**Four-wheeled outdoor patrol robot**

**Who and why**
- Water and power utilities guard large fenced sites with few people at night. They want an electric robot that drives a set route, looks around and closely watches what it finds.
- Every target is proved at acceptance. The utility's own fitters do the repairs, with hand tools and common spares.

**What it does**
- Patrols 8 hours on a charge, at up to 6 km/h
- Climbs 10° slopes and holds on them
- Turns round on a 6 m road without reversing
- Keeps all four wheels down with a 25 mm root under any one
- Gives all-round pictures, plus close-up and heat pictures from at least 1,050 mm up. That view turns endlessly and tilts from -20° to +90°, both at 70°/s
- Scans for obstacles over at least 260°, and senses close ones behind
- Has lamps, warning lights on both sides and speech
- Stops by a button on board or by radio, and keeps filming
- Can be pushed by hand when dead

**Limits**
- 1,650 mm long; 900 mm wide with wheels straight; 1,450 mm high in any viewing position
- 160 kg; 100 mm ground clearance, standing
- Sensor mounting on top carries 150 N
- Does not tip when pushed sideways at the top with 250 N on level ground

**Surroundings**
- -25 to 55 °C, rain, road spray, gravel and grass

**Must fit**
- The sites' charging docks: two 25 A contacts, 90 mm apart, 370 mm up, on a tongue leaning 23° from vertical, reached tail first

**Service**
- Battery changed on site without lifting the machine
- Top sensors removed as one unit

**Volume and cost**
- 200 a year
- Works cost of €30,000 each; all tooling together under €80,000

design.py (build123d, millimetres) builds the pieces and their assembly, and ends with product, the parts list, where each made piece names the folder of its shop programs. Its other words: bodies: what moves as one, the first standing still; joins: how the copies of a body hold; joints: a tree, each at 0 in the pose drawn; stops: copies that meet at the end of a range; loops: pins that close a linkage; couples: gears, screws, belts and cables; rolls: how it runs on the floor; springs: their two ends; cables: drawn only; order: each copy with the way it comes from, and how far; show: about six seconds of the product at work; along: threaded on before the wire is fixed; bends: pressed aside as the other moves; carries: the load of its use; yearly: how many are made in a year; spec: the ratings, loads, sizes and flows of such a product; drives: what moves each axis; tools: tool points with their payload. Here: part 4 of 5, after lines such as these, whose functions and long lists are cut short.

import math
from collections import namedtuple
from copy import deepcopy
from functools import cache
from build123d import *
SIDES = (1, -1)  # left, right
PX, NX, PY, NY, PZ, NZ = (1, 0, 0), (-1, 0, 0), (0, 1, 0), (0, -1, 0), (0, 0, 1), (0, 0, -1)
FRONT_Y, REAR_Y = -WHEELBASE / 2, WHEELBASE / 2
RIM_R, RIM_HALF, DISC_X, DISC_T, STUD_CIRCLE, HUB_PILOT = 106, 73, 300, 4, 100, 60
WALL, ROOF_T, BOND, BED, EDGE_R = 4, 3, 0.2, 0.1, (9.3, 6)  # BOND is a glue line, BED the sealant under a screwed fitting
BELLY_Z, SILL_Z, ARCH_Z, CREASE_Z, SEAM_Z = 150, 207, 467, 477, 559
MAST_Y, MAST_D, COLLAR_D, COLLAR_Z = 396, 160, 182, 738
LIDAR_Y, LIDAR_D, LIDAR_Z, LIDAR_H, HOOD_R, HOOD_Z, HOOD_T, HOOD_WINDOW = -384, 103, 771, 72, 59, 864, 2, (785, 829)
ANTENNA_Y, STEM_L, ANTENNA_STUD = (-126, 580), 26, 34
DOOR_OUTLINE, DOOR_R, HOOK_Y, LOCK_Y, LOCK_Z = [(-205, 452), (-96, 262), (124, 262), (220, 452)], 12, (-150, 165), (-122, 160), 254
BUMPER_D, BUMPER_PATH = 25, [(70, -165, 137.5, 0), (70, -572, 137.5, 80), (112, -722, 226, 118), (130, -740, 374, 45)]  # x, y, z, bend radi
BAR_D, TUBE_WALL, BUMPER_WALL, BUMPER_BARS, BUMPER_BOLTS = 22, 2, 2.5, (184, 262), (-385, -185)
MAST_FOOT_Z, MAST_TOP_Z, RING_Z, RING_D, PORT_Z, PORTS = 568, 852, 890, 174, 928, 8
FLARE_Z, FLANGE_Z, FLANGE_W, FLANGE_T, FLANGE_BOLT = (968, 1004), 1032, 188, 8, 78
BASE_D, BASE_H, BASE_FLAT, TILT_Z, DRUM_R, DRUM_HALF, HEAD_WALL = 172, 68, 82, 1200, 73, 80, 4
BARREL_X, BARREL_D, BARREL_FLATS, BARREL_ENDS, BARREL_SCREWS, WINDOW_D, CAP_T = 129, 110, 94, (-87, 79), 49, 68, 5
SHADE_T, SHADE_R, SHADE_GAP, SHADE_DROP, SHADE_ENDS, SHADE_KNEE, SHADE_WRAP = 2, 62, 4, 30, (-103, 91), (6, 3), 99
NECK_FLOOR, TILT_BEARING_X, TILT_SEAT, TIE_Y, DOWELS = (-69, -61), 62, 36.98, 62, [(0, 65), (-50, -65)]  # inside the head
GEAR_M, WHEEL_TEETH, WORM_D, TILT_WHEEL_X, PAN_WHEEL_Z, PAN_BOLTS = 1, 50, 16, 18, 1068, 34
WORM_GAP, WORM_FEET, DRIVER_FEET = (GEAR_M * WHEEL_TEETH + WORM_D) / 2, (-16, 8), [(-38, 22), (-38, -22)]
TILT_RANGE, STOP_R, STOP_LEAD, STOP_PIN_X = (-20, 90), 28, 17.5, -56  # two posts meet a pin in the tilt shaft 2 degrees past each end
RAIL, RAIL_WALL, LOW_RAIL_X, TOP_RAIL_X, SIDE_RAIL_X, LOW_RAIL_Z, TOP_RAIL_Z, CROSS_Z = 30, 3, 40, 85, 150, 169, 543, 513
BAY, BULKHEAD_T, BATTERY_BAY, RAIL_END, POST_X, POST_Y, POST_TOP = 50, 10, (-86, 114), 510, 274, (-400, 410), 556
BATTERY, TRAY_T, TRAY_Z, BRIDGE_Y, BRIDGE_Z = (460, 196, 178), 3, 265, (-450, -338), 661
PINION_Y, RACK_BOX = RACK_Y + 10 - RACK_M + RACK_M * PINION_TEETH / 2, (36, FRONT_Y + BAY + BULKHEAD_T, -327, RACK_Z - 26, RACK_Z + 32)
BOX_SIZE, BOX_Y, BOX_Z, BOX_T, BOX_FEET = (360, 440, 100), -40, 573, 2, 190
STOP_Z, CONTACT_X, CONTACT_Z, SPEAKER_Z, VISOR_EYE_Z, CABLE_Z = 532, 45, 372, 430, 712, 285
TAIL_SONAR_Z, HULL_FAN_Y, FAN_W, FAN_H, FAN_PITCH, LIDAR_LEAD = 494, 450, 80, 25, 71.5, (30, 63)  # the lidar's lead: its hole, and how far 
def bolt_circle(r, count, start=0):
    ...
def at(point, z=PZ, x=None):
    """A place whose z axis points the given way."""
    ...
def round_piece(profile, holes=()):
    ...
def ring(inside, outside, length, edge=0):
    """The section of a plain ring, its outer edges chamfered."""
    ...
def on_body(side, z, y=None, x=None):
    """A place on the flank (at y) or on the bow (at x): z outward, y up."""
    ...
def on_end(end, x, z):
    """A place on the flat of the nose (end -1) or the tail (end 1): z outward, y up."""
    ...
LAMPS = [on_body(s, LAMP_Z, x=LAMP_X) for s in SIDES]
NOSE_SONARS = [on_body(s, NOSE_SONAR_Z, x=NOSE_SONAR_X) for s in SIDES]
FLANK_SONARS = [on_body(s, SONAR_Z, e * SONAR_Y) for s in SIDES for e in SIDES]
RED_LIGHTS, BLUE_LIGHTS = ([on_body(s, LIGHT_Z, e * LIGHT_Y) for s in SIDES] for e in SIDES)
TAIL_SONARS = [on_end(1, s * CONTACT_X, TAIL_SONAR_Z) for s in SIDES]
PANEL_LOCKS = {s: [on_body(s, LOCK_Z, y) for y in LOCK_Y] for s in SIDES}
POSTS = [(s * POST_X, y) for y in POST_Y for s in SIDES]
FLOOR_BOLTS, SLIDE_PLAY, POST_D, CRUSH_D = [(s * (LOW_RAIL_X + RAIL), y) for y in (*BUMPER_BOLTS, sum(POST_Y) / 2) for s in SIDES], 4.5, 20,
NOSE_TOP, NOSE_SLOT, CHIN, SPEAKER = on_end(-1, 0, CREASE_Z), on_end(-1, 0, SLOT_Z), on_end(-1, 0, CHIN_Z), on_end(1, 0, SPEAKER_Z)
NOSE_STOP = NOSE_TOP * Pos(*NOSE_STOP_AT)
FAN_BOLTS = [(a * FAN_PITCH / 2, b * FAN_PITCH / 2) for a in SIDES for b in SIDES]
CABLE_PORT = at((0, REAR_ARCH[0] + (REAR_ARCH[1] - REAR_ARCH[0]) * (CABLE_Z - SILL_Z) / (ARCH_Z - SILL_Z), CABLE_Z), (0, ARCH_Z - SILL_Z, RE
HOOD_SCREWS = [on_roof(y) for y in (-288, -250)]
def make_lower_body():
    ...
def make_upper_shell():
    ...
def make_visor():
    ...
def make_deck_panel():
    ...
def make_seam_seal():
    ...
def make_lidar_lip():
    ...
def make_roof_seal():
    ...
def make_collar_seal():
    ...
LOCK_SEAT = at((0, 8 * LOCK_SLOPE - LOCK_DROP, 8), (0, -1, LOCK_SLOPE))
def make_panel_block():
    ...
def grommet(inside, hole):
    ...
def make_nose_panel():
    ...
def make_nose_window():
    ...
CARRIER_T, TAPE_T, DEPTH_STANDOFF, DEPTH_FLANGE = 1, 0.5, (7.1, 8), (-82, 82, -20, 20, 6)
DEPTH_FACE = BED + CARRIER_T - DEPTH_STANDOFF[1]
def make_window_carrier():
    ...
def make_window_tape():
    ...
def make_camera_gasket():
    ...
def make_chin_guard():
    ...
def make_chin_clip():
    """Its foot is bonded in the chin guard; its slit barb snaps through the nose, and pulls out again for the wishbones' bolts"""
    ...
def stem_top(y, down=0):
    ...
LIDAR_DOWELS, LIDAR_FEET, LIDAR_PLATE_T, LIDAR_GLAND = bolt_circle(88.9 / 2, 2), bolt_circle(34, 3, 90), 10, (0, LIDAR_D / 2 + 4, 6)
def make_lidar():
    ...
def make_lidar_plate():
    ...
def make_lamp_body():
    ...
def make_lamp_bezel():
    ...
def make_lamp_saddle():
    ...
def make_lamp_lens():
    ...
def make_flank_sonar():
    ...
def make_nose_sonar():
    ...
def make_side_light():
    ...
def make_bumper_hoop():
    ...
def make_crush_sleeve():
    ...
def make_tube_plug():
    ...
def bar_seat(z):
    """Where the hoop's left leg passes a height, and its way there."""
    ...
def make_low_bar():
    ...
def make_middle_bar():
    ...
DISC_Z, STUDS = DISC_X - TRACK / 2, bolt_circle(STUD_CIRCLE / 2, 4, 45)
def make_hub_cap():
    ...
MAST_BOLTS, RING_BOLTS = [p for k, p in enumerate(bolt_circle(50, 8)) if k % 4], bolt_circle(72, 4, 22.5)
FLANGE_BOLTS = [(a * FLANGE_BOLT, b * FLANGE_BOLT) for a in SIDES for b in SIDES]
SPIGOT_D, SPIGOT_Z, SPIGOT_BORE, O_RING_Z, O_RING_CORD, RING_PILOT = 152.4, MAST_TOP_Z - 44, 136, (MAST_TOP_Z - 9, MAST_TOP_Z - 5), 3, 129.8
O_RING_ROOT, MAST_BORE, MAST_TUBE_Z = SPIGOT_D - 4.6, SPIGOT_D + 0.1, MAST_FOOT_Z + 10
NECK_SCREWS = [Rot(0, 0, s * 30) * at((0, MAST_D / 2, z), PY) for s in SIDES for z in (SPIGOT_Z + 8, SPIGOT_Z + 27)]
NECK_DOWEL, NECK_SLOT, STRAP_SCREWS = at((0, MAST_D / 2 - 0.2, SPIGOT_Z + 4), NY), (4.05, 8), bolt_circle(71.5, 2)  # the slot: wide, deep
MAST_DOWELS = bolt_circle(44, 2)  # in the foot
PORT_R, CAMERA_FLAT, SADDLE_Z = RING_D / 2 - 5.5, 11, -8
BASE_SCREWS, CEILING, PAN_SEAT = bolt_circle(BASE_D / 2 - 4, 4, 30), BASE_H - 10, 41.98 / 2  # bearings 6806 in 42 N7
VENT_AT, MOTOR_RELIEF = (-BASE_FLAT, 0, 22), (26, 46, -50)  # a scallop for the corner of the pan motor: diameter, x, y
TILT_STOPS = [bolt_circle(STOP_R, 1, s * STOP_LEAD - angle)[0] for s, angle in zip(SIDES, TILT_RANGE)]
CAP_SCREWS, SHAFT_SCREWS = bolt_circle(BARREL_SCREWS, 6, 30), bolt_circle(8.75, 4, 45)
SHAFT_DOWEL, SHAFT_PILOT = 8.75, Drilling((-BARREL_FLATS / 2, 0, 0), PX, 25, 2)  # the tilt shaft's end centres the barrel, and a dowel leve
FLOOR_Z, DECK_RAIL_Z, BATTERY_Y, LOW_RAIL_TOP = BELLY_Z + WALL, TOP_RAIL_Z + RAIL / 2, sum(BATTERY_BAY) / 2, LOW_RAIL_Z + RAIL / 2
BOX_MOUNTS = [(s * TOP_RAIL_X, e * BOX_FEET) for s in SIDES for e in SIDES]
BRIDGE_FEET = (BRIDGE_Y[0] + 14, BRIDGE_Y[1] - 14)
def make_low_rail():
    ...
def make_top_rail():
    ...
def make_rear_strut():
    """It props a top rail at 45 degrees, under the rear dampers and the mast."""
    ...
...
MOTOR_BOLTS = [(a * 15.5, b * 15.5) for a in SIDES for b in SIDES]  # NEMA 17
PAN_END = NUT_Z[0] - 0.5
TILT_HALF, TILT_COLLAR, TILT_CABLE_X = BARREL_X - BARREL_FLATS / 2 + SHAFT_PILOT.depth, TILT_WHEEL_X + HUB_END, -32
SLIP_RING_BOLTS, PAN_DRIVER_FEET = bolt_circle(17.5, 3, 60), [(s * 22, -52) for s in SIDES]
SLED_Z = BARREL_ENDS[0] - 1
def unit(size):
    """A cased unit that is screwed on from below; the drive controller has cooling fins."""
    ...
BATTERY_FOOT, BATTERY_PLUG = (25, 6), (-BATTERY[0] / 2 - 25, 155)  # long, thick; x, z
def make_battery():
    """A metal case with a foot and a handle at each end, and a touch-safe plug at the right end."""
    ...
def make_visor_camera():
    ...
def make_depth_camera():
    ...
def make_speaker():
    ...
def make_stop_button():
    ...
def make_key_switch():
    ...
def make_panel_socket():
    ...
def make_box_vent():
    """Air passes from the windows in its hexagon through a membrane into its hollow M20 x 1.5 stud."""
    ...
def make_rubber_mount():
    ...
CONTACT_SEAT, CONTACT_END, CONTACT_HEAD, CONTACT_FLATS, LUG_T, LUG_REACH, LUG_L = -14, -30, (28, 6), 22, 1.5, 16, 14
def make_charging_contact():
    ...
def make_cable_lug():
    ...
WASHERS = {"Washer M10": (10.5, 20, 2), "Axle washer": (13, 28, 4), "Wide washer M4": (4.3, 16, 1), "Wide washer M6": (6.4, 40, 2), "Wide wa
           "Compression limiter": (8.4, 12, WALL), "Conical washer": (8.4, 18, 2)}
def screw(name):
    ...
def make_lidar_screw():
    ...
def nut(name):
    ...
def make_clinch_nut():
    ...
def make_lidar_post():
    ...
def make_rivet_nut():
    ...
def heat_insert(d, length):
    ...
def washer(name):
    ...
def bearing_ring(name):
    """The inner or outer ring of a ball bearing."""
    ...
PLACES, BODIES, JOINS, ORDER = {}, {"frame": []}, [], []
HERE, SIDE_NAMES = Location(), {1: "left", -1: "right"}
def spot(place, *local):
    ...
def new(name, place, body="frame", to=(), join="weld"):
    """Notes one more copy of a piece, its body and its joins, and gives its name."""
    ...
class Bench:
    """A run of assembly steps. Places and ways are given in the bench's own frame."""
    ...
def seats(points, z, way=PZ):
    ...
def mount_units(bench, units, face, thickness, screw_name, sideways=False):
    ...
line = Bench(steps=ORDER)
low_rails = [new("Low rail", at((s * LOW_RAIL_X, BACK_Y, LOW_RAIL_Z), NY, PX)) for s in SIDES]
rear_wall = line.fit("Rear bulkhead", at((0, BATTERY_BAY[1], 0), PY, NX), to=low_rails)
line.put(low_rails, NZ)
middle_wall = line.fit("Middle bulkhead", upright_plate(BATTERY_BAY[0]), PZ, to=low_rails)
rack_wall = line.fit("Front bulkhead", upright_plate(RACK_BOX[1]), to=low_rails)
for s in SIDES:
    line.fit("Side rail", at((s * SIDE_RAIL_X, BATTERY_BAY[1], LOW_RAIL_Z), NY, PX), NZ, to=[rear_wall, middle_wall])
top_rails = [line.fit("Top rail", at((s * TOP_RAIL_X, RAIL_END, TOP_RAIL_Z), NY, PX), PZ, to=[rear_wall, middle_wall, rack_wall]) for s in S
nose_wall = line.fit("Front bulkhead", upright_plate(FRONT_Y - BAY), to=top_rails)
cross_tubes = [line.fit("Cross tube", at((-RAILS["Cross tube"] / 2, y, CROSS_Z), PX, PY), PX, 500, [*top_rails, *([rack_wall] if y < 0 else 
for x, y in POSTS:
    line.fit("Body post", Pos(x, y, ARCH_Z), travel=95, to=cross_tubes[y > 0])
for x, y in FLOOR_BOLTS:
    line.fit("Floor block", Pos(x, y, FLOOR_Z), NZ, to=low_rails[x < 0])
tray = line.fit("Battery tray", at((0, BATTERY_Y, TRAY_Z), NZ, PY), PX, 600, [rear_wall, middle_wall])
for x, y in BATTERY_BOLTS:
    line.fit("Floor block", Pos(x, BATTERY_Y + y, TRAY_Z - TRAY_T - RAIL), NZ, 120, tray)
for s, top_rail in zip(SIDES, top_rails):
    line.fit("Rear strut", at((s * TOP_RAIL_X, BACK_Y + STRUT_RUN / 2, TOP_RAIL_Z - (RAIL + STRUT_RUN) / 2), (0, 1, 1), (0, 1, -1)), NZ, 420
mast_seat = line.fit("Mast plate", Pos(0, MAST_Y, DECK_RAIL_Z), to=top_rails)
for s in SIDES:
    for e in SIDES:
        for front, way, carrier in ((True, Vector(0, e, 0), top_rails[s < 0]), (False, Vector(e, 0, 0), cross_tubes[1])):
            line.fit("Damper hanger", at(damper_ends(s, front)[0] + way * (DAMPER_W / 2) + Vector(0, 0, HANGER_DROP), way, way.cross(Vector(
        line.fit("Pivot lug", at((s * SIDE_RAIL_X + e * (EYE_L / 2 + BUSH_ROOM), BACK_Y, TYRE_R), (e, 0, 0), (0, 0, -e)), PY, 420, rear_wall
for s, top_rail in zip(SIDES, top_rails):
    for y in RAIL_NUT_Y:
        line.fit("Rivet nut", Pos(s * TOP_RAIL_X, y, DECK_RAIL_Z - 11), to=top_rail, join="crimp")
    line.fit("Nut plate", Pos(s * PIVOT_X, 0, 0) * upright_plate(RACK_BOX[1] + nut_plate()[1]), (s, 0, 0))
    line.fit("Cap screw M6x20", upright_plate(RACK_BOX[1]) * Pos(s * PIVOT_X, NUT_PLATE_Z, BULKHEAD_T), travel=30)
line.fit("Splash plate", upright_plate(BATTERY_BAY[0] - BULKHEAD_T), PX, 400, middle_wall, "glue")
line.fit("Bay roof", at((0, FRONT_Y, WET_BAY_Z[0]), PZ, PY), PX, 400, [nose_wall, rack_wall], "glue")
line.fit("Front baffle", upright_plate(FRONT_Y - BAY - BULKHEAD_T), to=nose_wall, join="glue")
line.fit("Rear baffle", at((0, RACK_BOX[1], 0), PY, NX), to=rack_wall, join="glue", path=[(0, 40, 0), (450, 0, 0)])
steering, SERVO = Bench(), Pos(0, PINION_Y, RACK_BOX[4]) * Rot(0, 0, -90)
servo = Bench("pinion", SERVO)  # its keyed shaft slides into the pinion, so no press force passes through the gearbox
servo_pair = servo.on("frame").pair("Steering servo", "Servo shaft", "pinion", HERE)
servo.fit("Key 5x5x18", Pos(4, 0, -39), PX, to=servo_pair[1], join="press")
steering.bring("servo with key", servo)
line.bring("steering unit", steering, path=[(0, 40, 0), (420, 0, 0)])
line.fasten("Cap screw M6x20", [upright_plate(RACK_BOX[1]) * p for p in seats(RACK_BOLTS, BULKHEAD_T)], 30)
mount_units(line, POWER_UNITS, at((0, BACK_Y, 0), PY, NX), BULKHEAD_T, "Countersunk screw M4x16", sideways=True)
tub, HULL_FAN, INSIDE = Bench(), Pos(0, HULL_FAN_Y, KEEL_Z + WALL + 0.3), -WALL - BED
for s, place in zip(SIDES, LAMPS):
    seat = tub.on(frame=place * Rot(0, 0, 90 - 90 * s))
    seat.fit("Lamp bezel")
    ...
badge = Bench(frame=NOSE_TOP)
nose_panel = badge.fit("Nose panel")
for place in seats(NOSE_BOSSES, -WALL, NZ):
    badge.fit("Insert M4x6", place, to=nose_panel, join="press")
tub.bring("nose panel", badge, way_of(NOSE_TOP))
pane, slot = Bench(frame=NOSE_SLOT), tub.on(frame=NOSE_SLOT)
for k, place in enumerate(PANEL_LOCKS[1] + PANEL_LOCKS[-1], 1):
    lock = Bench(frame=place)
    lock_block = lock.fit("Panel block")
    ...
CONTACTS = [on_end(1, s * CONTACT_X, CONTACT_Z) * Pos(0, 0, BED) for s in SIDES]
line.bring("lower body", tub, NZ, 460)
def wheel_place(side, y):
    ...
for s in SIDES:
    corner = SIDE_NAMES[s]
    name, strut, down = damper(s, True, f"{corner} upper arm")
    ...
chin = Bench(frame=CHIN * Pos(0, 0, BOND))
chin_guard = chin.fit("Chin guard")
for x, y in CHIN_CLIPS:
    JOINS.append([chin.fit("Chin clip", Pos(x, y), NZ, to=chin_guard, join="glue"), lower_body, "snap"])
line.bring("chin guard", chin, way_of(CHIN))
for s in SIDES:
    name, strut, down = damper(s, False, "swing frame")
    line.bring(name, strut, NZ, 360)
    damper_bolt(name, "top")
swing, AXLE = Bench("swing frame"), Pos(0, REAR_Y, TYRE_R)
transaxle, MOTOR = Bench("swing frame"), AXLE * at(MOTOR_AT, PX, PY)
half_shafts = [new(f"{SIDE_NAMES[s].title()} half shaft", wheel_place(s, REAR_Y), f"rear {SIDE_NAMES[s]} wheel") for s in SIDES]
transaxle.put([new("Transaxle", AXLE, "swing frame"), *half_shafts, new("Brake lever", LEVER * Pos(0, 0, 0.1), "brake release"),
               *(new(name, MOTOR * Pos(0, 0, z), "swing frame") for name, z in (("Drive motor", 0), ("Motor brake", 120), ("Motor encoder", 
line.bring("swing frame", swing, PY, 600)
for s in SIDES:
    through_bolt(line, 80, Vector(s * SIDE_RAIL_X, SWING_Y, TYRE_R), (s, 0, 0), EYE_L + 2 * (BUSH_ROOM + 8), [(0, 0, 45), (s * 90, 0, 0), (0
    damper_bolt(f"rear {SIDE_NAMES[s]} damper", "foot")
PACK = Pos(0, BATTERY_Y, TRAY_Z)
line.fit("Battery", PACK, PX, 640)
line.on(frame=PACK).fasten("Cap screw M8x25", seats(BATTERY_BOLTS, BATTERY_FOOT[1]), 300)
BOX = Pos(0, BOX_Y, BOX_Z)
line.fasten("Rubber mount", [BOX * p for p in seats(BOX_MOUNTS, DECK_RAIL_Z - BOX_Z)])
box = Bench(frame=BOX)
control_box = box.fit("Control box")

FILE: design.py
for k, (a, b) in enumerate(((1, 1), (-1, 1), (-1, -1), (1, -1))):
    bead = new("Corner seal", BOX * Pos(a * BOX_SIZE[0] / 2, b * BOX_SIZE[1] / 2) * Rot(0, 0, 90 * k), to=control_box, join="glue")
    box.steps.append({"put": [bead], "in_place": "poured"})
for place in seats(BOARD_FEET, 0):
    box.fit("Standoff M3x10", Pos(BOARD_AT) * place, NZ, to=control_box, join="press")
for s in SIDES:
    for y in LID_SCREW_Y:
        box.fit("Clinch nut M4", at((s * (BOX_SIZE[0] / 2 - BOX_T), y, BOX_SIZE[2] - LID_SCREW_DROP), (-s, 0, 0)), to=control_box, join="press")
    box.fasten("Panel socket", [at((x, s * BOX_SIZE[1] / 2, SOCKET_Z), (0, s, 0)) for x in SOCKET_X])
    box.fasten("Panel nut M20", [at((x, s * (BOX_SIZE[1] / 2 - BOX_T), SOCKET_Z), (0, -s, 0)) for x in SOCKET_X], 20)
box.fit("Box vent", at(BOX_VENT.at, PX))
box.fit("Panel nut M20", at(BOX_VENT.at, NX) * Pos(0, 0, BOX_T), travel=20)
box.fit("Heat sink", at((0, 0, 0), PY, PX), NZ)
mount_units(box, HOT_UNITS, Pos(0, 0, BOX_T), BOX_T + SINK_BASE, "Cap screw M4x12")
mount_units(box, COOL_UNITS, Pos(0, 0, BOX_T), BOX_T, "Button screw M4x8")
SINK_FAN = at((0, SINK_FAN_Y, -SINK_H), NZ, PX)
box.fit("Sink fan", SINK_FAN)
box.fasten("Cap screw M4x35", [SINK_FAN * p for p in seats(FAN_BOLTS, FAN_H)])
box.fit("Vehicle board", Pos(*BOARD_AT, BOARD_Z), travel=110)
box.fasten("Button screw M3x6", [Pos(BOARD_AT) * p for p in seats(BOARD_FEET, BOARD_Z + 1.6)], 110)
line.bring("control box", box)
line.on(frame=BOX).fasten("Button screw M5x8", seats(BOX_MOUNTS, BOX_T), 110)
LID_TOP = BOX_SIZE[2] + 2 + BOX_T
lid = Bench(frame=BOX)
lid.fit("Lid gasket", Pos(0, 0, BOX_SIZE[2] - 1), NZ, to=lid.fit("Box lid", at((0, 0, LID_TOP), NZ, NX)), join="glue")
mount_units(lid, LID_UNITS, Pos(0, 0, LID_TOP), BOX_T, "Button screw M4x8")
line.bring("box lid", lid)
for s in SIDES:
    line.on(frame=BOX).fasten("Button screw M4x8", [at((s * LID_W / 2, y, BOX_SIZE[2] - LID_SCREW_DROP), (s, 0, 0)) for y in LID_SCREW_Y], 200)
bridge, POST_FEET = Bench(), [(x, LIDAR_Y + y) for x, y in LIDAR_FEET]
bridge.fit("Lidar bridge", Pos(0, 0, BRIDGE_Z - 3))
bridge.fit("Visor camera", way=NY)
bridge.fasten("Button screw M4x8", seats(VISOR_CAMERA_FEET, BRIDGE_Z - 3, NZ))
scanner = Bench(frame=Pos(0, LIDAR_Y, LIDAR_Z))
lidar_seat = scanner.fit("Lidar plate", Pos(0, 0, -LIDAR_PLATE_T))
for place in seats(LIDAR_DOWELS, -11):
    scanner.fit("Dowel pin", place, to=lidar_seat, join="press")
scanner.fit("Lidar")
scanner.fit("Lidar screw", at((0, 0, -LIDAR_PLATE_T), NZ))
for place in seats(LIDAR_FEET, BRIDGE_Z - LIDAR_Z):
    scanner.fit("Lidar post", place, NZ)
bridge.bring("lidar", scanner)
bridge.fasten("Cap screw M5x12", seats(POST_FEET, BRIDGE_Z - 3, NZ), 230)
line.bring("lidar bridge", bridge, travel=160)
line.fasten("Cap screw M5x12", seats([(s * TOP_RAIL_X, y) for s in SIDES for y in BRIDGE_FEET], DECK_RAIL_Z + 3), 300)

# ---- Bumper
bumper = Bench()
bumper_hoop = bumper.fit("Bumper hoop")
for name, z in zip(("Low bumper bar", "Middle bumper bar"), BUMPER_BARS):
    seat, way = bar_seat(z)
    bumper.fit(name, Pos(0, seat.Y, z), to=bumper_hoop, path=[(0, 45 * way.Y, 45 * way.Z), (0, -120 * way.Z, 120 * way.Y)])
for place in seats(FLOOR_BOLTS[:4], BELLY_Z - BUMPER_D):
    bumper.fit("Crush sleeve", place, to=bumper_hoop)
for s in SIDES:
    bumper.fit("Tube plug", at((s * BUMPER_PATH[0][0], *BUMPER_PATH[0][1:3]), PY), to=bumper_hoop, join="press")
line.bring("bumper", bumper, path=[(0, 0, -8), (0, -560, 0)])
line.fasten("Button screw M8x50", seats(FLOOR_BOLTS[:4], BELLY_Z - BUMPER_D, NZ))
line.fasten("Compression limiter", seats(FLOOR_BOLTS[4:], FLOOR_Z, NZ))
line.fasten("Wide washer M8", seats(FLOOR_BOLTS[4:], BELLY_Z, NZ))
line.fasten("Cap screw M8x20", seats(FLOOR_BOLTS[4:], BELLY_Z - WASHERS["Wide washer M8"][2], NZ))

# ---- Mast; it stays on the frame for good
MAST = Pos(0, MAST_Y, 0)
mast, on_mast = Bench(frame=MAST), line.on(frame=MAST)
for name, join, (x, y) in zip(("Dowel pin", "Diamond pin"), ("press", "glue"), MAST_DOWELS):
    on_mast.fit(name, Pos(x, y, MAST_FOOT_Z - 8), to=mast_seat, join=join)
mast_tube = mast.fit("Mast tube")
mast.fit("Mast foot", Pos(0, 0, MAST_FOOT_Z), NZ, to=mast_tube)
mast.fit("Dowel pin", NECK_DOWEL, PY, to=mast_tube, join="press")
line.bring("mast", mast)
on_mast.fasten("Cap screw M8x20", seats(MAST_BOLTS, MAST_TUBE_Z), 300)  # a long driver reaches them down the open tube

# ---- Upper shell; visor, deck panel and blocks are bonded. With the mast's neck off and its own four screws backed off 10 mm, it lifts clear of the control box
roof = Bench()
upper_shell = roof.fit("Upper shell")
roof.fit("Seam seal", way=NZ, to=upper_shell, join="glue")
roof.fit("Deck panel", travel=220, to=upper_shell, join="glue")
roof.fit("Visor", way=NY, travel=560, to=upper_shell, join="glue")
for name, (x, y) in zip(("Front left boss", "Front right boss", "Rear left boss", "Rear right boss"), POSTS):
    roof.fit("Insert M6x10", at((x, y, POST_TOP), NZ), to=roof.fit(name, way=NZ, to=upper_shell, join="glue"), join="press")
roof.fit("Collar seal", Pos(0, MAST_Y, COLLAR_Z - ROOF_T - 2), NZ, 200, upper_shell, "glue")
roof.fit("Lidar lip", Pos(0, LIDAR_Y, LIDAR_Z + 11), to=roof.fit("Roof seal", Pos(0, LIDAR_Y, LIDAR_Z - 9), to=upper_shell, join="glue"), join="glue")
roof.fit("Lidar hood", to=upper_shell, join="glue")
for place in HOOD_SCREWS:
    roof.fit("Tapping screw", place * at((0, 0, -ROOF_T), NZ), travel=240)
for name, y in zip(("Front antenna stem", "Rear antenna stem"), ANTENNA_Y):
    roof.fit(name, travel=220, to=upper_shell, join="glue")
    roof.fit("Antenna", Pos(stem_top(y)), travel=220)
    roof.fit("Panel nut M16", at(stem_top(y, STEM_L), NZ))
line.bring("upper shell", roof, PZ, 320)
for x, y in POSTS:
    line.fit("Wide washer M6", at((x, y, ARCH_Z), NZ), path=[(0, 0, -20), (math.copysign(160, x), 0, 0)])
line.fasten("Cap screw M6x100", seats(POSTS, ARCH_Z - WASHERS["Wide washer M6"][2], NZ), 102)

# ---- Wheels
WHEELS = {}
for end, y in (("front", FRONT_Y), ("rear", REAR_Y)):
    for s in SIDES:
        wheel = line.on(f"{end} {SIDE_NAMES[s]} wheel", wheel_place(s, y))
        WHEELS[wheel.body] = new("Tyre", wheel.frame, wheel.body), wheel.frame
        wheel.put([new(f"{end.title()} rim", wheel.frame, wheel.body), WHEELS[wheel.body][0]], PZ, 200)
        wheel.fasten("Button screw M10x16", seats(STUDS, DISC_Z + DISC_T), 120)

# ---- Mast neck and camera ring
neck = Bench(frame=MAST)
neck.fit("Mast neck")
neck.steps.append({"put": [new("Neck O-ring", MAST * Pos(0, 0, sum(O_RING_Z) / 2))], "in_place": "opened"})
strap, MAST_SOCKET = Bench(frame=MAST), at((0, 0, SPIGOT_Z - 2), NZ)
strap.fit("Socket strap", Pos(0, 0, SPIGOT_Z - 2))
strap.fit("Panel socket", MAST_SOCKET)
strap.fit("Panel nut M20", Pos(0, 0, SPIGOT_Z))
neck.bring("socket strap", strap, NZ)
neck.fasten("Cap screw M3x8", seats(STRAP_SCREWS, SPIGOT_Z - 2, NZ))
neck.fit("Camera ring")
neck.fasten("Cap screw M6x20", seats(RING_BOLTS, RING_Z + 8), 170)

for x, y in bolt_circle(1, PORTS):
    port = neck.on(frame=MAST * at((PORT_R * x, PORT_R * y, PORT_Z), (x, y, 0), PZ))
    port.fit("Ring camera")
    for name, place in (("Camera saddle", HERE), ("Panel nut M24", at((0, 0, SADDLE_Z), NZ))):
        port.fit(name, place, path=[(0, 0, -70), (140, 0, 0)])
line.bring("camera ring", neck, PZ, 120)
for place in NECK_SCREWS:
    on_mast.fit("Neck screw", place)


# ---- Pan-tilt head
def worm_drive(axis_name, carrier, place):
    """Bracket, worm on two bearings, stepper, and the head of the encoder. The shim is picked so that the stepper leaves the bearings no end play."""
    drive, turning = Bench(carrier, place), Bench(f"{axis_name} worm", place)
    bracket, worm = drive.fit("Worm bracket"), turning.fit("Worm")
    for z, way in ((-21, NZ), (17.8, PZ)):
        turning.on(carrier).pair("Bearing 6800 outer ring", "Bearing 6800 inner ring", turning.body, Pos(0, 0, z), way, to=(bracket, worm))
    drive.bring(turning.body, turning)
    drive.fit("Worm shim", Pos(0, 0, 22.8))
    motor = drive.pair("Stepper motor", "Stepper rotor", turning.body, HERE)
    drive.fasten("Button screw M3x10", seats(MOTOR_BOLTS, 19, NZ))
    drive.on(turning.body).fit("Set screw M3x4", at((-6.49, 0, 13.5), NX))
    drive.fit("Axis encoder", way=PY)
    drive.fit("Button screw M3x10", at((15.5, 18, -4), PY))
    return drive, worm, motor


def ringed_hub(body, place):
    """A clutch hub with the encoder's ring bonded on."""
    hub = Bench(body, place)
    hub.fit("Encoder ring", Pos(0, 0, 12), to=hub.fit("Clutch hub"), join="glue")
    return hub


def close_clutch(bench):
    """The second hub, the disc springs rim to rim, and the nut."""
    for name, place in (("Clutch hub", at((0, 0, 0), NZ, PX)), ("Disc spring", at((0, 0, -HUB_END), NZ)), ("Disc spring", Pos(0, 0, NUT_Z[1])), ("Shaft nut", Pos(0, 0, NUT_Z[0]))):
        bench.fit(name, place, NZ, 120)


HEAD, BASE, PAN_WHEEL = MAST * Pos(0, 0, TILT_Z), MAST * Pos(0, 0, FLANGE_Z), MAST * Pos(0, 0, PAN_WHEEL_Z)
TILT_DRIVE, PAN_DRIVE, TILT_WHEEL = HEAD * at((TILT_WHEEL_X, WORM_GAP, 0), NZ, PY), PAN_WHEEL * at((WORM_GAP, 0, 0), NY, PX), at((TILT_WHEEL_X, 0, 0), PX, PY)
head, right = Bench("head", HEAD), Bench("head", HEAD)
left_half, right_half = head.fit("Left head half"), right.fit("Right head half")
tilt_rings = [bench.bearing("6805", at((s * TILT_BEARING_X, 0, 0), (s, 0, 0)), half, "barrels", (-s, 0, 0)) for s, bench, half in zip(SIDES, (head, right), (left_half, right_half))]
right.fit("Stepper driver", at((-TILT_BEARING_X, DRIVER_FEET[0][0], 0), PX, PZ), travel=90)
right.fasten("Cap screw M3x8", [at((3 - TILT_BEARING_X, y, z), PX) for y, z in DRIVER_FEET], 90)
right.fasten("Bracket spacer", [at((-TILT_BEARING_X, y, z), PX) for y, z in TILT_STOPS], 90)  # as the tilt's stop posts
right.fasten("Cap screw M4x16", [at((10 - TILT_BEARING_X, y, z), PX) for y, z in TILT_STOPS], 90)
drive, tilt_worm, tilt_motor = worm_drive("tilt", "head", TILT_DRIVE)
spindle = Bench("barrels", HEAD)
tilt_shaft = spindle.fit("Tilt shaft", at((0, 0, 0), PX, (0, 0, -1)), to=tilt_rings, join="press")
for s in SIDES:
    spindle.fit("Barrel dowel", at((s * (TILT_HALF - 6), -SHAFT_DOWEL, 0), (s, 0, 0)), to=tilt_shaft, join="press")
tilting = spindle.on(frame=HEAD * TILT_WHEEL)
tilting.fit("Key 4x4x16", Pos(KEY_FLOOR, 0, KEY_Z[1] - KEY_L), PX, to=tilt_shaft, join="press")
tilting.bring("tilt hub", ringed_hub("barrels", tilting.frame), NZ, 140)
tilt_wheel = tilting.fit("Worm wheel", way=NZ, travel=130)
tilting.fit("Key 4x4x16", Pos(KEY_FLOOR, 0, KEY_Z[0]), PX, to=tilt_shaft, join="press")
close_clutch(tilting)
spindle.fit("Stop pin", at((STOP_PIN_X, 5.5, 0), PY), to=tilt_shaft, join="press")
drive.bring("tilt shaft", spindle, NX)
head.bring("tilt drive", drive, NX, 200)
head.on(frame=TILT_DRIVE).fasten("Cap screw M4x30", [at((15.5, -12, z), NY) for z in WORM_FEET])
for name, join, (y, z) in zip(("Dowel pin", "Diamond pin"), ("press", "glue"), DOWELS):
    head.fit(name, at((8, y, z), NX, Vector(0, *DOWELS[0]) - Vector(0, *DOWELS[1])), travel=110, to=left_half, join=join)
head.bring("right head half", right, NX, 120)
head.fasten("Cap screw M4x30", [at((-20, s * TIE_Y, 0), NX) for s in SIDES], 110)
for s, half in zip(SIDES, (left_half, right_half)):
    head.fit("Tilt seal", at((s * (DRUM_HALF - 4.5), 0, 0), (s, 0, 0)), to=half, join="press")
pan_shaft = head.on(frame=PAN_WHEEL).fit("Pan shaft", way=NZ)
head.fasten("Cap screw M5x12", seats(bolt_circle(PAN_BOLTS, 4, 45), NECK_FLOOR[0] - 6, NZ), 90)
head_socket = head.on(frame=PAN_WHEEL).fit("Head socket", Pos(0, 0, PAN_END), NZ, to=pan_shaft, join="press")
EYES = [at((s * BARREL_X, MAST_Y, TILT_Z), NY, PX) for s in SIDES]
for s, eye, camera, window in zip(SIDES, EYES, ("Thermal camera", "Zoom camera"), ("Germanium window", "Glass window")):
    barrel, insert, front = head.on("barrels", eye), Bench("barrels", eye), Bench("barrels", eye)
    tube = barrel.fit("Barrel", Rot(0, 0, 90 - 90 * s), (s, 0, 0))
    barrel.fasten("Cap screw M4x12", [at((s * (6 - BARREL_FLATS / 2), y, z), (s, 0, 0)) for y, z in SHAFT_SCREWS], 120)
    insert.fit("Rear cap", Pos(0, 0, SLED_Z - CAP_T))
    insert.fit("Barrel gasket", Pos(0, 0, SLED_Z))
    insert.fit("Camera sled", at((0, -27, SLED_Z), PY, PZ), PZ)
    insert.fasten("Button screw M3x6", seats([(x, -5) for x in SLED_FEET], SLED_Z + 2), 130)
    insert.fit(camera, way=PY, travel=90)
    insert.fasten("Button screw M3x6", [at((0, -27, SLED_Z + z), NY) for z in CAMERA_FEET])
    barrel.bring(camera.lower(), insert, NZ, 200)
    barrel.fasten("Button screw M3x12", seats(CAP_SCREWS, SLED_Z - CAP_T, NZ))
    barrel.fit("Barrel gasket", Pos(0, 0, BARREL_ENDS[1]))
    bezel = front.fit("Bezel", Pos(0, 0, BARREL_ENDS[1] + 1))
    front.fit(window, Pos(0, 0, BARREL_ENDS[1] + CAP_T - 2), to=bezel, join="glue")
    front.fit("Window heater", Pos(0, 0, BARREL_ENDS[1] + 0.5), NZ, to=bezel, join="glue")
    barrel.bring(window.lower(), front)
    barrel.fasten("Button screw M3x12", seats(CAP_SCREWS, BARREL_ENDS[1] + 1 + CAP_T))
    pad = barrel.fit("Shade pad", at((s * BARREL_FLATS / 2, 0, 0), (s, 0, 0), PZ), to=tube, join="glue")
    barrel.fit("Sunshade", at((0, 0, sum(SHADE_ENDS) / 2), (0, 0, s), (s, 0, 0)), PY, 110, pad, "glue")
base = Bench(frame=BASE)
head_base = base.fit("Head base")
base.bearing("6806", Pos(0, 0, CEILING), head_base, "head", NZ)
base.on("head").fit("Pan spacer", Pos(0, 0, CEILING + 7))
base.bearing("6806", Pos(0, 0, CEILING + 20), head_base, "head")
base.fit("Pan seal", Pos(0, 0, CEILING + 28.5), to=head_base, join="press")
base.fit("Vent plug", at(VENT_AT, NX))
drive, pan_worm, pan_motor = worm_drive("pan", "frame", PAN_DRIVE)
base.on(frame=PAN_DRIVE).fasten("Bracket spacer", [at((15.5, 22, z), NY) for z in WORM_FEET], 80)
base.bring("pan drive", drive, NZ)
base.on(frame=PAN_DRIVE).fasten("Cap screw M4x40", [at((15.5, -12, z), NY) for z in WORM_FEET], 80)
panning = base.on("head", PAN_WHEEL)
hub = ringed_hub("head", PAN_WHEEL)
hub.fit("Key 4x4x16", Pos(KEY_FLOOR, 0, KEY_Z[1] - KEY_L))
panning.bring("pan hub", hub, NZ)
pan_wheel = panning.fit("Worm wheel", path=[(-12, 0, 0), (0, 0, -90)])
base.bring("head", head)
panning.fit("Key 4x4x16", Pos(KEY_FLOOR, 0, KEY_Z[0]), NZ)
close_clutch(panning)  # its springs also hold the inner rings and their spacer against the shaft's shoulder
floor = Bench(frame=BASE)
flange = floor.fit("Flange plate", Pos(0, 0, -FLANGE_T))
floor.fit("Flange seal", Pos(0, 0, -FLANGE_T), to=flange, join="glue")
floor.pair("Slip ring", "Slip ring rotor", "head", Pos(0, 0, -FLANGE_T - 3), NZ, to=((), head_socket))
floor.fasten("Cap screw M3x8", seats(SLIP_RING_BOLTS, -FLANGE_T - 3, NZ))
floor.fit("Stepper driver", at((0, PAN_DRIVER_FEET[0][1], -FLANGE_T), NZ, PX))
floor.fasten("Cap screw M3x8", seats(PAN_DRIVER_FEET, -FLANGE_T - 3, NZ))
mount_units(floor, MAST_UNITS, at((0, 0, -FLANGE_T), NZ, NX), FLANGE_T, "Cap screw M4x14")
base.bring("flange plate", floor, NZ)
base.fasten("Cap screw M4x16", seats(BASE_SCREWS, -FLANGE_T, NZ))
line.bring("pan-tilt head", base)
for x, y in FLANGE_BOLTS:
    on_mast.fit("Cap screw M6x16", at((x, y, FLANGE_Z - FLANGE_T - 8), NZ))

# ---- Side panels close the battery doors last: each is pressed on 10 mm low, slid up onto its hooks, and screwed
for s in SIDES:
    door, title = Bench(), SIDE_NAMES[s].title()
    panel = door.fit(f"{title} side panel")
    for y in HOOK_Y:
        door.fit("Panel hook", on_body(s, DOOR_OUTLINE[0][1], y), (-s, 0, 0), to=panel, join="glue")
    door.fit(f"{title} panel seal", way=(-s, 0, 0), to=panel, join="glue")
    line.bring(f"{SIDE_NAMES[s]} side panel", door, path=[(-s * 0.27, 0, -10), (s * 100, 0, 0)])
    for place in PANEL_LOCKS[s]:
        line.fit("Security screw", place * LOCK_SEAT * Pos(0, 0, 0.25))


# ================================================================ Cables
def cable(d, *route, colour="black", frame=HERE):
    """A cable along corners, each rounded to a good three diameters; a name among them is the body that carries the rest."""
    body, corners = "frame", []
    for item in route:
        if isinstance(item, str):
            body = item
        else:
            corners.append((body, (frame * Pos(Vector(item))).position))
    ways = [(b - a).normalized() for (_, a), (_, b) in zip(corners, corners[1:])]
    points = [(*corners[0], ways[0])]
    for (body, p), into, out in zip(corners[1:], ways, ways[1:]):
        back = 3.2 * d * math.tan(math.radians(into.get_angle(out)) / 2)
        points += [(body, p - into * back, into), (body, p + out * back, out)]
    return {"d": d, "finish": f"{colour} rubber", "through": [[body, [round(v, 2) for v in p], [round(v, 4) for v in way]] for body, p, way in [*points, (*corners[-1], ways[-1])]]}


def from_socket(end, k, reach=30):
    """The first two corners of the one cable that leaves a socket at the front (end -1) or rear (end 1) of the control box."""
    return [(SOCKET_X[k], BOX_Y + end * (BOX_SIZE[1] / 2 + 32 + out), BOX_Z + SOCKET_Z) for out in (0, reach)]


def from_stem(place, aside=0, depth=16):
    return [spot(place, 0, aside, -depth - out) for out in (0, 26)]


def through_port(x, up):
    return [Vector(spot(CABLE_PORT, 0, 0, z)) + Vector(x, 0, up) for z in (-76, 34)]


def in_box(height, *ends, d=4):
    """A lead inside the control box. An end is (unit, x, y) on a unit's top, (end, socket), or (plug,) on the board."""
    legs = []
    for first, *rest in ends:
        if first in SIDES:
            legs.append([(SOCKET_X[rest[0]], first * (BOX_SIZE[1] / 2 - inward), z) for inward, z in ((12, SOCKET_Z), (22, SOCKET_Z), (50, height))])
        elif first in BOARD_PLUGS:
            legs.append([(BOARD_AT[0] + BOARD_PLUGS[first][0], BOARD_AT[1] + BOARD_PLUGS[first][1], z) for z in (BOARD_Z + 1.6, height)])
        else:
            (x, y), size = BOX_UNITS[first]
            legs.append([(x + rest[0], y + rest[1], z) for z in (BOX_T + size[2], height)])
    return cable(d, *legs[0], *legs[1][::-1], frame=BOX, colour="grey")


def from_pack(y, reach):
    return [spot(PACK, BATTERY_PLUG[0] - out, y, BATTERY_PLUG[1]) for out in (0, reach)]


POWER_CABLES = [
    cable(8, *from_pack(24, 27), (-282, 134, 412), (-114, 134, 412), colour="red"),  # battery to fuse block
    cable(8, *from_pack(8, 38), (-293, 146, 428), (-114, 146, 428)),  # battery to the minus bar
    cable(8, (-85, 156, 420), (-85, 215, 420), (-125, 215, 388), (-125, 184, 388), colour="red"),  # fuse block to the first contactor
    cable(8, (-125, 184, 366), (-125, 212, 366), (-125, 212, 313), (-125, 184, 313), colour="red"),  # on to the second
    cable(8, (-140, 184, 320), (-140, 212, 320), (-140, 212, 492), (10, 212, 492), (10, 169, 492), colour="red"),  # on to the drive controller
    cable(8, (-12, 140, 410), (-12, 140, 374), (-64, 140, 374), (-64, 140, 403)),  # drive controller to the minus bar
    cable(8, (-98, 156, 431), (-98, 245, 431), (-116, 245, 520), *from_socket(1, 1, 33)[::-1]),  # fuse block to control box
    cable(5, (-110, 184, 325), (-110, 201, 325), (-110, 201, 420), (-110, 156, 420), colour="red"),  # second contactor to the steering fuse
    cable(7, (-108, 146, 437), (-108, 146, 556), (-108, -130, 556), (-108, -200, 505), (-8, PINION_Y, 505), (-8, PINION_Y, RACK_BOX[4] + 190)),  # that fuse and minus to the steering servo
    cable(12, (4, 152, 410), *through_port(-5, 0), "swing frame", (-43, 300, 225), (-43, 327, 225), colour="orange"),  # motor phases
    cable(5, (-25, 164, 445), (-126, 164, 445), (-126, 164, 400)),  # brake output to the contactors' auxiliary contacts
    cable(6, (-148, 170, 360), (-170, 170, 360), (-170, 170, 310), (-148, 170, 310)),  # between them: coil, mirror contact and brake
    cable(5, (-108, 140, 268), (-108, 140, 240), (8, 140, 240), *through_port(8, -5), "swing frame", (87, 305, 225), (87, 333, 225)),  # on to the brake
    cable(5, (44, 152, 410), *through_port(8, 5), "swing frame", (112, 315, 232), (112, 351, 225)),  # encoder
    cable(6, *from_stem(CONTACTS[0], LUG_REACH, LUG_L - CONTACT_SEAT), (-46, 260, 412), (-46, 156, 412)),  # charging contact to the minus bar
    cable(6, *from_stem(CONTACTS[1], LUG_REACH, LUG_L - CONTACT_SEAT), (-48, 260, 470), (-48, 184, 470), colour="red"),  # the other to the charge relay
    cable(6, (-64, 184, 460), (-64, 205, 460), (-64, 205, 415), (-64, 156, 415), colour="red"),  # on to the charging fuse
    cable(4, *from_pack(-10, 47), (-302, 170, 475), (-102, 170, 475)),  # the battery's board to that relay's coil and dock sense
    cable(5, *from_pack(-24, 55), (-300, 160, 518), (-10, 160, 518), (-10, 160, 500)),  # the battery's CAN, by way of the drive controller
]
LIDAR_DROP = LIDAR_Y + LIDAR_GLAND[1] + 17
BODY_CABLES = [
    cable(5, *from_socket(1, 6), (55, 242, 530), (55, 146, 530), (55, 146, 500)),  # CAN to the drive controller
    cable(6, *from_socket(1, 0), (-148, 242, 580), (-142, 178, 520), (-142, 178, 400)),  # contactor coils and mirror contacts
    cable(5, *from_socket(-1, 5, 24), (8, PINION_Y, 600), (8, PINION_Y, RACK_BOX[4] + 190)),  # CAN to the steering servo
    cable(5, *from_socket(-1, 4, 20), (0, LIDAR_DROP, 720), (0, LIDAR_DROP, LIDAR_Z + LIDAR_GLAND[2]), spot(scanner.frame, *LIDAR_GLAND)),
    cable(4, *from_socket(-1, 3, 20), (-49, -312, VISOR_EYE_Z), (-12, -385, VISOR_EYE_Z), (-12, -426, VISOR_EYE_Z)),
    cable(4, *from_socket(-1, 6, 60), (0, -560, 570), *from_stem(NOSE_SLOT, 0, 28 - DEPTH_FACE)[::-1]),
    *(cable(5, *from_socket(1, k), (x, 300, 580), (x, 540, 545), *from_stem(place, 0, depth)[::-1])  # stop button, speaker, key switch
      for k, x, place, depth in ((9, 135, on_end(1, CONTACT_X, STOP_Z), 46), (8, 120, SPEAKER, 40), (2, -120, on_end(1, -CONTACT_X, STOP_Z), 46))),
    cable(4, *from_socket(1, 4), (-16, 280, 470), *(spot(HULL_FAN, 0, -FAN_W / 2 - out, 18) for out in (40, 0))),
    cable(4, *from_socket(-1, 2, 20), (-30, -300, 560), (-30, -220, 480), (-30, -60, 480), *(spot(BOX * SINK_FAN, -30, FAN_W / 2 + out, 12) for out in (30, 0))),
    cable(5, *from_socket(1, 7, 22), (82, 234, 689), (82, 15, 689)),  # router
    cable(5, *from_socket(-1, 7, 22), (82, -314, 689), (82, -195, 689)),  # stop receiver
    cable(5, (110, -195, 689), (110, -330, 689), (110, -470, 640), (40, -600, 520), *from_stem(NOSE_STOP, 0, 46)[::-1]),  # from there to the nose's stop button
    cable(4, *from_socket(1, 3, 22), (-50, 234, 689), (-50, 15, 689)),  # satellite receiver
    cable(4, (22, -20, 689), (-22, -20, 689)),  # its corrections, from the router
    cable(5, (-70, -55, 689), (-70, -90, 689), (0, ANTENNA_Y[0], 700), stem_top(ANTENNA_Y[0], ANTENNA_STUD)),
    cable(5, (-85, 15, 689), (-85, 250, 689), (-105, 330, 640), (-105, 480, 630), (0, ANTENNA_Y[1], 625), stem_top(ANTENNA_Y[1], ANTENNA_STUD)),
]
for k, s in enumerate(SIDES):
    flank = [FLANK_SONARS[2 * k + 1], BLUE_LIGHTS[k], RED_LIGHTS[k], FLANK_SONARS[2 * k]]
    BODY_CABLES += [cable(5, *from_socket(-1, 9 - 9 * k), *from_stem(flank[0], 3)[::-1]),
                    cable(5, *from_socket(-1, 8 - 7 * k), (s * 135, -450, 548), *from_stem(LAMPS[k], 4, 34)[::-1]),
                    cable(5, *from_stem(LAMPS[k], -4, 34), *from_stem(NOSE_SONARS[k])[::-1]),
                    *(cable(5, *from_stem(a, -3), *from_stem(b, 3)[::-1]) for a, b in zip(flank, flank[1:])),
                    cable(5, *from_stem(flank[-1], -3), (s * 235, 375, 540), (s * 220, 450, 540), (s * 150, 580, 505), *from_stem(TAIL_SONARS[k])[::-1])]
HUB_FLOOR, SOCKET_TOP = FLANGE_Z - FLANGE_T - UNITS["Camera hub"][1][2], PAN_WHEEL_Z + PAN_END + 18 - TILT_Z
MAST_CABLES = [
    cable(8, *from_socket(1, 5, 45), (20, 257, 541), (0, 372, 541), (0, 372, 610), *((x, MAST_Y + y, 630 + 16 * k) for k, (x, y) in enumerate(bolt_circle(62, 4))),
          *(spot(MAST * MAST_SOCKET, 0, 0, z) for z in (100, 32))),  # its coil lets the neck lift 180 mm, to be unplugged
    cable(8, (0, 0, SPIGOT_Z + 10), (0, 0, 945), (0, 36, 980), (0, 36, HUB_FLOOR), frame=MAST),  # on to the hub
    *(cable(3, (45.5 * x, 45.5 * y, PORT_Z), (26 * x, 26 * y, PORT_Z), (26 * x, 26 * y, 955), (18 * x, 54 + 10 * y, 985), (18 * x, 54 + 10 * y, HUB_FLOOR), frame=MAST) for x, y in bolt_circle(1, PORTS)),
    cable(6, (0, 30, 1010), (0, 11, 1010), frame=MAST),  # hub to slip ring
    cable(4, (14, 30, 1014), (14, -39, 1014), frame=MAST),  # hub to pan driver
    cable(4, (-17, -51, 1014), (-42, -51, 1014), (-42, -51, 1058), (12, -42, 1058), frame=MAST),  # pan motor
    cable(2, (-17, -45, 1014), (-42, -45, 1014), (-42, -45, 1041), (-42, 40, 1041), (34, 40, 1083), (34, 8, 1083), frame=MAST),  # pan encoder
    cable(3, "head", (0, -2, SOCKET_TOP), (0, -2, -50), (-28, -38, -12), (-48, -38, -12), frame=HEAD),  # head socket to tilt driver
    cable(4, "head", (-54, -30, -17), (-54, -30, -45), (-40, 33, -45), (-3, 33, -45), frame=HEAD),  # tilt motor
    cable(2, "head", (-48, -38, 8), (-20, -38, 8), (-20, -38, 40), (33, 34, 40), (33, 34, 8), frame=HEAD),  # tilt encoder
    *(cable(3, "head", (2 * s, 2, SOCKET_TOP), (2 * s, 2, -52), (TILT_CABLE_X - 3 * s, 2 * s - 24, -54), "barrels", (TILT_CABLE_X - 3 * s, 2 * s, -22), (TILT_CABLE_X - 3 * s, 2 * s, 0), (s * (BARREL_X - 23), 2 * s, 0), frame=HEAD) for s in SIDES),
    *(cable(2, "barrels", (0, 25, 20), (0, 35, 20), (0, 35, BARREL_ENDS[1] + 0.5), frame=eye) for eye in EYES),  # window heaters
]
BOX_CABLES = [
    in_box(72, (1, 1), ("Converter", -20, 10), d=8), in_box(67, ("Converter", -20, -30), ("Fuse strip", 10, 34), d=9), in_box(86, (1, 2), ("Converter", 20, 20)),  # feed, 12 V rail, key switch
    in_box(78, ("Fuse strip", 14, -38), ("Navigation computer", -50, 70), d=6), in_box(68, ("Fuse strip", 14, -26), ("Video computer", -50, 29), d=5),
    in_box(50, ("Fuse strip", 0, -38), ("Ethernet switch", 5, 60)), in_box(60, ("Fuse strip", 14, 10), ("supply",), d=5),
    in_box(90, ("Fuse strip", 14, -14), ("Safety relay", -34, 0), d=5), in_box(82, ("Fuse strip", -14, -38), (-1, 4)), in_box(76, ("Fuse strip", -14, -26), (-1, 2)),
    in_box(80, ("Fuse strip", -14, 22), (1, 3)), in_box(92, ("Fuse strip", -14, 10), (1, 4)), in_box(80, ("Fuse strip", 0, 0), (1, 5), d=6),
    in_box(86, ("Fuse strip", -14, -2), (1, 7)), in_box(74, ("Fuse strip", 14, -2), (1, 8)),
    in_box(84, ("Fuse strip", -14, -50), (-1, 3)), in_box(88, ("Fuse strip", 0, -50), (-1, 6)), in_box(82, ("Fuse strip", 14, -50), (-1, 7)),  # visor camera, depth camera, stop receiver
    in_box(55, ("Converter", -20, 25), ("Motor fuse", 12, 0)), in_box(94, ("Motor fuse", -12, 0), ("Safety relay", -27, 0)),  # from the converter's input to the head motor rail
    in_box(80, (1, 8), ("Video computer", 50, 35)), in_box(70, (1, 5), ("mast",)), in_box(64, (1, 6), ("drive",)),
    in_box(78, (-1, 9), ("left flank",)), in_box(84, (-1, 8), ("left nose",)), in_box(78, (-1, 1), ("right nose",)), in_box(94, (-1, 0), ("right flank",)),
    in_box(72, ("Ethernet switch", 20, -20), ("Navigation computer", -45, 5)), in_box(68, ("Ethernet switch", 20, 60), ("Video computer", -50, -35)),
    in_box(72, ("Inertial unit", 0, 0), ("Navigation computer", 45, 5)), in_box(90, ("navigation",), ("Navigation computer", 20, 70)),
    in_box(90, ("enable",), ("Safety relay", 24, 0)), in_box(93, (1, 9), ("Safety relay", 38, 0)), in_box(93, (1, 0), ("Safety relay", -8, 0)),
    in_box(90, (1, 5), ("Safety relay", -20, 0), d=5), in_box(90, (-1, 7), ("Safety relay", 10, 0)),  # head motor rail, stop receiver
    in_box(86, (1, 5), ("Ethernet switch", 20, 30)), in_box(80, (1, 7), ("Ethernet switch", 20, 10)), in_box(88, (-1, 4), ("Ethernet switch", 20, -50)),
    in_box(74, (-1, 3), ("Navigation computer", -30, -20)), in_box(74, (-1, 6), ("Navigation computer", 45, -20)), in_box(84, (-1, 5), ("steering",)),
]

def copies(name, piece):
    return [place * piece for place in PLACES[name]]


if __name__ == "__main__":
    assembly = Compound(children=[
        *copies("Low rail", make_low_rail()),  # Low rail
        *copies("Rear bulkhead", make_rear_bulkhead()),  # Rear bulkhead
        *copies("Middle bulkhead", make_middle_bulkhead()),  # Middle bulkhead
        *copies("Front bulkhead", make_front_bulkhead()),  # Front bulkhead
        *copies("Side rail", make_side_rail()),  # Side rail
        *copies("Top rail", make_top_rail()),  # Top rail
        *copies("Cross tube", make_cross_tube()),  # Cross tube
        *copies("Body post", make_body_post()),  # Body post
        *copies("Floor block", make_floor_block()),  # Floor block
        *copies("Battery tray", make_battery_tray()),  # Battery tray
        *copies("Rear strut", make_rear_strut()),  # Rear strut
        *copies("Mast plate", make_mast_plate()),  # Mast plate
        *copies("Damper hanger", make_damper_hanger()),  # Damper hanger
        *copies("Pivot lug", make_pivot_lug()),  # Pivot lug
        *copies("Rivet nut", make_rivet_nut()),  # Rivet nut
        *copies("Nut plate", make_nut_plate()),  # Nut plate
        *copies("Splash plate", make_splash_plate()),  # Splash plate
        *copies("Bay roof", make_bay_roof()),  # Bay roof
        *copies("Front baffle", make_front_baffle()),  # Front baffle
        *copies("Rear baffle", make_rear_baffle()),  # Rear baffle
        *copies("Rack housing", make_rack_housing()),  # Rack housing
        *copies("Rack bush", make_rack_bush()),  # Rack bush
        *copies("Rack", make_rack()),  # Rack
        *copies("Steering servo", make_steering_servo()),  # Steering servo
        *copies("Servo shaft", make_servo_shaft()),  # Servo shaft
        *copies("Key 5x5x18", parallel_key(5, 18)),  # Key 5x5x18
        *copies("Pinion", make_pinion()),  # Pinion
        *copies("Sealing cap", make_sealing_cap()),  # Sealing cap
        *copies("Wide washer M6", washer("Wide washer M6")),  # Wide washer M6
        *copies("Cap screw M5x20", screw("Cap screw M5x20")),  # Cap screw M5x20
        *copies("Cap screw M6x20", screw("Cap screw M6x20")),  # Cap screw M6x20
        *copies("Drive controller", unit(UNITS["Drive controller"][1])),  # Drive controller
        *copies("Contactor", unit(UNITS["Contactor"][1])),  # Contactor
        *copies("Second contactor", unit(UNITS["Second contactor"][1])),  # Second contactor
        *copies("Charge relay", unit(UNITS["Charge relay"][1])),  # Charge relay
        *copies("Fuse holder", unit(UNITS["Fuse holder"][1])),  # Fuse holder
        *copies("Countersunk screw M4x16", screw("Countersunk screw M4x16")),  # Countersunk screw M4x16
        *copies("Lower body", make_lower_body()),  # Lower body
        *copies("Nose lamp", make_lamp_body()),  # Nose lamp
        *copies("Lamp lens", make_lamp_lens()),  # Lamp lens
        *copies("Lamp bezel", make_lamp_bezel()),  # Lamp bezel
        *copies("Lamp saddle", make_lamp_saddle()),  # Lamp saddle
        *copies("Panel nut M36", nut("Panel nut M36")),  # Panel nut M36
        *copies("Nose sonar", make_nose_sonar()),  # Nose sonar
        *copies("Flank sonar", make_flank_sonar()),  # Flank sonar
        *copies("Red light", make_side_light()),  # Red light
        *copies("Blue light", make_side_light()),  # Blue light
        *copies("Nose panel", make_nose_panel()),  # Nose panel
        *copies("Wide washer M4", washer("Wide washer M4")),  # Wide washer M4
        *copies("Button screw M4x6", screw("Button screw M4x6")),  # Button screw M4x6
        *copies("Window carrier", make_window_carrier()),  # Window carrier
        *copies("Standoff M4x8", round_piece(ring(4, *DEPTH_STANDOFF))),  # Standoff M4x8
        *copies("Window tape", make_window_tape()),  # Window tape
        *copies("Nose window", make_nose_window()),  # Nose window
        *copies("Chin guard", make_chin_guard()),  # Chin guard
        *copies("Chin clip", make_chin_clip()),  # Chin clip
        *copies("Camera gasket", make_camera_gasket()),  # Camera gasket
        *copies("Depth camera", make_depth_camera()),  # Depth camera
        *copies("Speaker", make_speaker()),  # Speaker
        *copies("Hull fan", fan(12)),  # Hull fan
        *copies("Lock nut M4", nut("Lock nut M4")),  # Lock nut M4
        *copies("Panel block", make_panel_block()),  # Panel block
        *copies("Insert M4x6", heat_insert(4, 6)),  # Insert M4x6
        *copies("Cable grommet", grommet(30, 40)),  # Cable grommet
        *copies("Stop button", make_stop_button()),  # Stop button
        *copies("Panel nut M22", nut("Panel nut M22")),  # Panel nut M22
        *copies("Charging contact", make_charging_contact()),  # Charging contact
        *copies("Cable lug", make_cable_lug()),  # Cable lug
        *copies("Conical washer", washer("Conical washer")),  # Conical washer
        *copies("Lock nut M8", nut("Lock nut M8")),  # Lock nut M8
        *copies("Key switch", make_key_switch()),  # Key switch
        *copies("Damper body", make_damper_body()),  # Damper body
        *copies("Damper rod", make_damper_rod()),  # Damper rod
        *copies("Coil spring", make_coil_spring()),  # Coil spring
        *copies("Preload nut", make_preload_nut()),  # Preload nut
        *copies("Lock ring", make_lock_ring()),  # Lock ring
        *copies("Lock nut M10", nut("Lock nut M10")),  # Lock nut M10
        *copies("Cap screw M10x50", screw("Cap screw M10x50")),  # Cap screw M10x50
        *copies("Wishbone block", make_wishbone_block()),  # Wishbone block
        *copies("Wishbone leg", make_wishbone_leg()),  # Wishbone leg
        *copies("Pivot eye", make_pivot_eye()),  # Pivot eye
        *copies("Pivot bush", make_pivot_bush()),  # Pivot bush
        *copies("Long sleeve", make_long_sleeve()),  # Long sleeve
        *copies("Ball joint", make_ball_joint()),  # Ball joint
        *copies("Ball stud", make_ball_stud()),  # Ball stud
        *copies("Thin nut M16x1.5", nut("Thin nut M16x1.5")),  # Thin nut M16x1.5
        *copies("Washer M10", washer("Washer M10")),  # Washer M10
        *copies("Cap screw M10x130", screw("Cap screw M10x130")),  # Cap screw M10x130
        *copies("Axial joint", make_axial_joint()),  # Axial joint
        *copies("Axial stud", make_axial_stud()),  # Axial stud
        *copies("Rack boot", make_rack_boot()),  # Rack boot
        *copies("Large boot clamp", boot_clamp(32.4)),  # Large boot clamp
        *copies("Small boot clamp", boot_clamp(12.4)),  # Small boot clamp
        *copies("Rod end", make_rod_end()),  # Rod end
        *copies("Rod end ball", make_rod_end_ball()),  # Rod end ball
        *copies("Thin nut M10", nut("Thin nut M10")),  # Thin nut M10
        *copies("Damper ear", make_damper_ear()),  # Damper ear
        *copies("Cap screw M10x40", screw("Cap screw M10x40")),  # Cap screw M10x40
        *copies("Upright", make_upright()),  # Upright
        *copies("Stub axle", make_stub_axle()),  # Stub axle
        *copies("Steering arm", make_steering_arm()),  # Steering arm
        *copies("Cap screw M10x35", screw("Cap screw M10x35")),  # Cap screw M10x35
        *copies("Front hub", make_front_hub()),  # Front hub
        *copies("Bearing 6204 outer ring", bearing_ring("Bearing 6204 outer ring")),  # Bearing 6204 outer ring
        *copies("Bearing 6204 inner ring", bearing_ring("Bearing 6204 inner ring")),  # Bearing 6204 inner ring
        *copies("Bearing spacer", make_bearing_spacer()),  # Bearing spacer
        *copies("Axle washer", washer("Axle washer")),  # Axle washer
        *copies("Lock nut M12", nut("Lock nut M12")),  # Lock nut M12
        *copies("Hub cap", make_hub_cap()),  # Hub cap
        *copies("Tie rod", make_tie_rod()),  # Tie rod
        *copies("Swing brace", make_swing_brace()),  # Swing brace
        *copies("Swing arm", make_swing_arm()),  # Swing arm
        *copies("Axle plate", make_axle_plate()),  # Axle plate
        *copies("Short sleeve", make_short_sleeve()),  # Short sleeve
        *copies("Left half shaft", half_shaft(1)),  # Left half shaft
        *copies("Right half shaft", half_shaft(-1)),  # Right half shaft
        *copies("Transaxle", make_transaxle()),  # Transaxle
        *copies("Drive motor", make_drive_motor()),  # Drive motor
        *copies("Motor brake", make_motor_brake()),  # Motor brake
        *copies("Brake lever", make_brake_lever()),  # Brake lever
        *copies("Motor encoder", make_motor_encoder()),  # Motor encoder
        *copies("Key 6x6x32", parallel_key(6, 32)),  # Key 6x6x32
        *copies("Rear hub", make_rear_hub()),  # Rear hub
        *copies("Cap screw M8x20", screw("Cap screw M8x20")),  # Cap screw M8x20
        *copies("Cap screw M10x80", screw("Cap screw M10x80")),  # Cap screw M10x80
        *copies("Battery", make_battery()),  # Battery
        *copies("Cap screw M8x25", screw("Cap screw M8x25")),  # Cap screw M8x25
        *copies("Rubber mount", make_rubber_mount()),  # Rubber mount
        *copies("Control box", make_control_box()),  # Control box
        *copies("Corner seal", make_corner_seal()),  # Corner seal
        *copies("Heat sink", make_heat_sink()),  # Heat sink
        *copies("Cap screw M4x12", screw("Cap screw M4x12")),  # Cap screw M4x12
        *copies("Sink fan", fan()),  # Sink fan
        *copies("Cap screw M4x35", screw("Cap screw M4x35")),  # Cap screw M4x35
        *copies("Standoff M3x10", round_piece(ring(3, 4.2, BOARD_Z))),  # Standoff M3x10
        *copies("Clinch nut M4", make_clinch_nut()),  # Clinch nut M4
        *copies("Panel socket", make_panel_socket()),  # Panel socket
        *copies("Box vent", make_box_vent()),  # Box vent
        *copies("Panel nut M20", nut("Panel nut M20")),  # Panel nut M20
        *copies("Navigation computer", unit(UNITS["Navigation computer"][1])),  # Navigation computer
        *copies("Video computer", unit(UNITS["Video computer"][1])),  # Video computer
        *copies("Ethernet switch", unit(UNITS["Ethernet switch"][1])),  # Ethernet switch
        *copies("Converter", unit(UNITS["Converter"][1])),  # Converter
        *copies("Safety relay", unit(UNITS["Safety relay"][1])),  # Safety relay
        *copies("Inertial unit", unit(UNITS["Inertial unit"][1])),  # Inertial unit
        *copies("Fuse strip", unit(UNITS["Fuse strip"][1])),  # Fuse strip
        *copies("Motor fuse", unit(UNITS["Motor fuse"][1])),  # Motor fuse
        *copies("Button screw M4x8", screw("Button screw M4x8")),  # Button screw M4x8
        *copies("Vehicle board", make_vehicle_board()),  # Vehicle board
        *copies("Button screw M3x6", screw("Button screw M3x6")),  # Button screw M3x6
        *copies("Button screw M5x8", screw("Button screw M5x8")),  # Button screw M5x8
        *copies("Box lid", make_box_lid()),  # Box lid
        *copies("Lid gasket", make_lid_gasket()),  # Lid gasket
        *copies("Radio router", unit(UNITS["Radio router"][1])),  # Radio router
        *copies("Satellite receiver", unit(UNITS["Satellite receiver"][1])),  # Satellite receiver
        *copies("Stop receiver", unit(UNITS["Stop receiver"][1])),  # Stop receiver
        *copies("Lidar bridge", make_lidar_bridge()),  # Lidar bridge
        *copies("Visor camera", make_visor_camera()),  # Visor camera
        *copies("Lidar", make_lidar()),  # Lidar
        *copies("Lidar plate", make_lidar_plate()),  # Lidar plate
        *copies("Lidar screw", make_lidar_screw()),  # Lidar screw
        *copies("Lidar post", make_lidar_post()),  # Lidar post
        *copies("Cap screw M5x12", screw("Cap screw M5x12")),  # Cap screw M5x12
        *copies("Bumper hoop", make_bumper_hoop()),  # Bumper hoop
        *copies("Low bumper bar", make_low_bar()),  # Low bumper bar
        *copies("Middle bumper bar", make_middle_bar()),  # Middle bumper bar
        *copies("Crush sleeve", make_crush_sleeve()),  # Crush sleeve
        *copies("Tube plug", make_tube_plug()),  # Tube plug
        *copies("Button screw M8x50", screw("Button screw M8x50")),  # Button screw M8x50
        *copies("Compression limiter", washer("Compression limiter")),  # Compression limiter
        *copies("Wide washer M8", washer("Wide washer M8")),  # Wide washer M8
        *copies("Seam seal", make_seam_seal()),  # Seam seal
        *copies("Upper shell", make_upper_shell()),  # Upper shell
        *copies("Deck panel", make_deck_panel()),  # Deck panel
        *copies("Visor", make_visor()),  # Visor
        *copies("Front left boss", make_front_left_boss()),  # Front left boss
        *copies("Insert M6x10", heat_insert(6, 10)),  # Insert M6x10
        *copies("Front right boss", make_front_right_boss()),  # Front right boss
        *copies("Rear left boss", make_rear_left_boss()),  # Rear left boss
        *copies("Rear right boss", make_rear_right_boss()),  # Rear right boss
        *copies("Collar seal", make_collar_seal()),  # Collar seal
        *copies("Roof seal", make_roof_seal()),  # Roof seal
        *copies("Lidar lip", make_lidar_lip()),  # Lidar lip
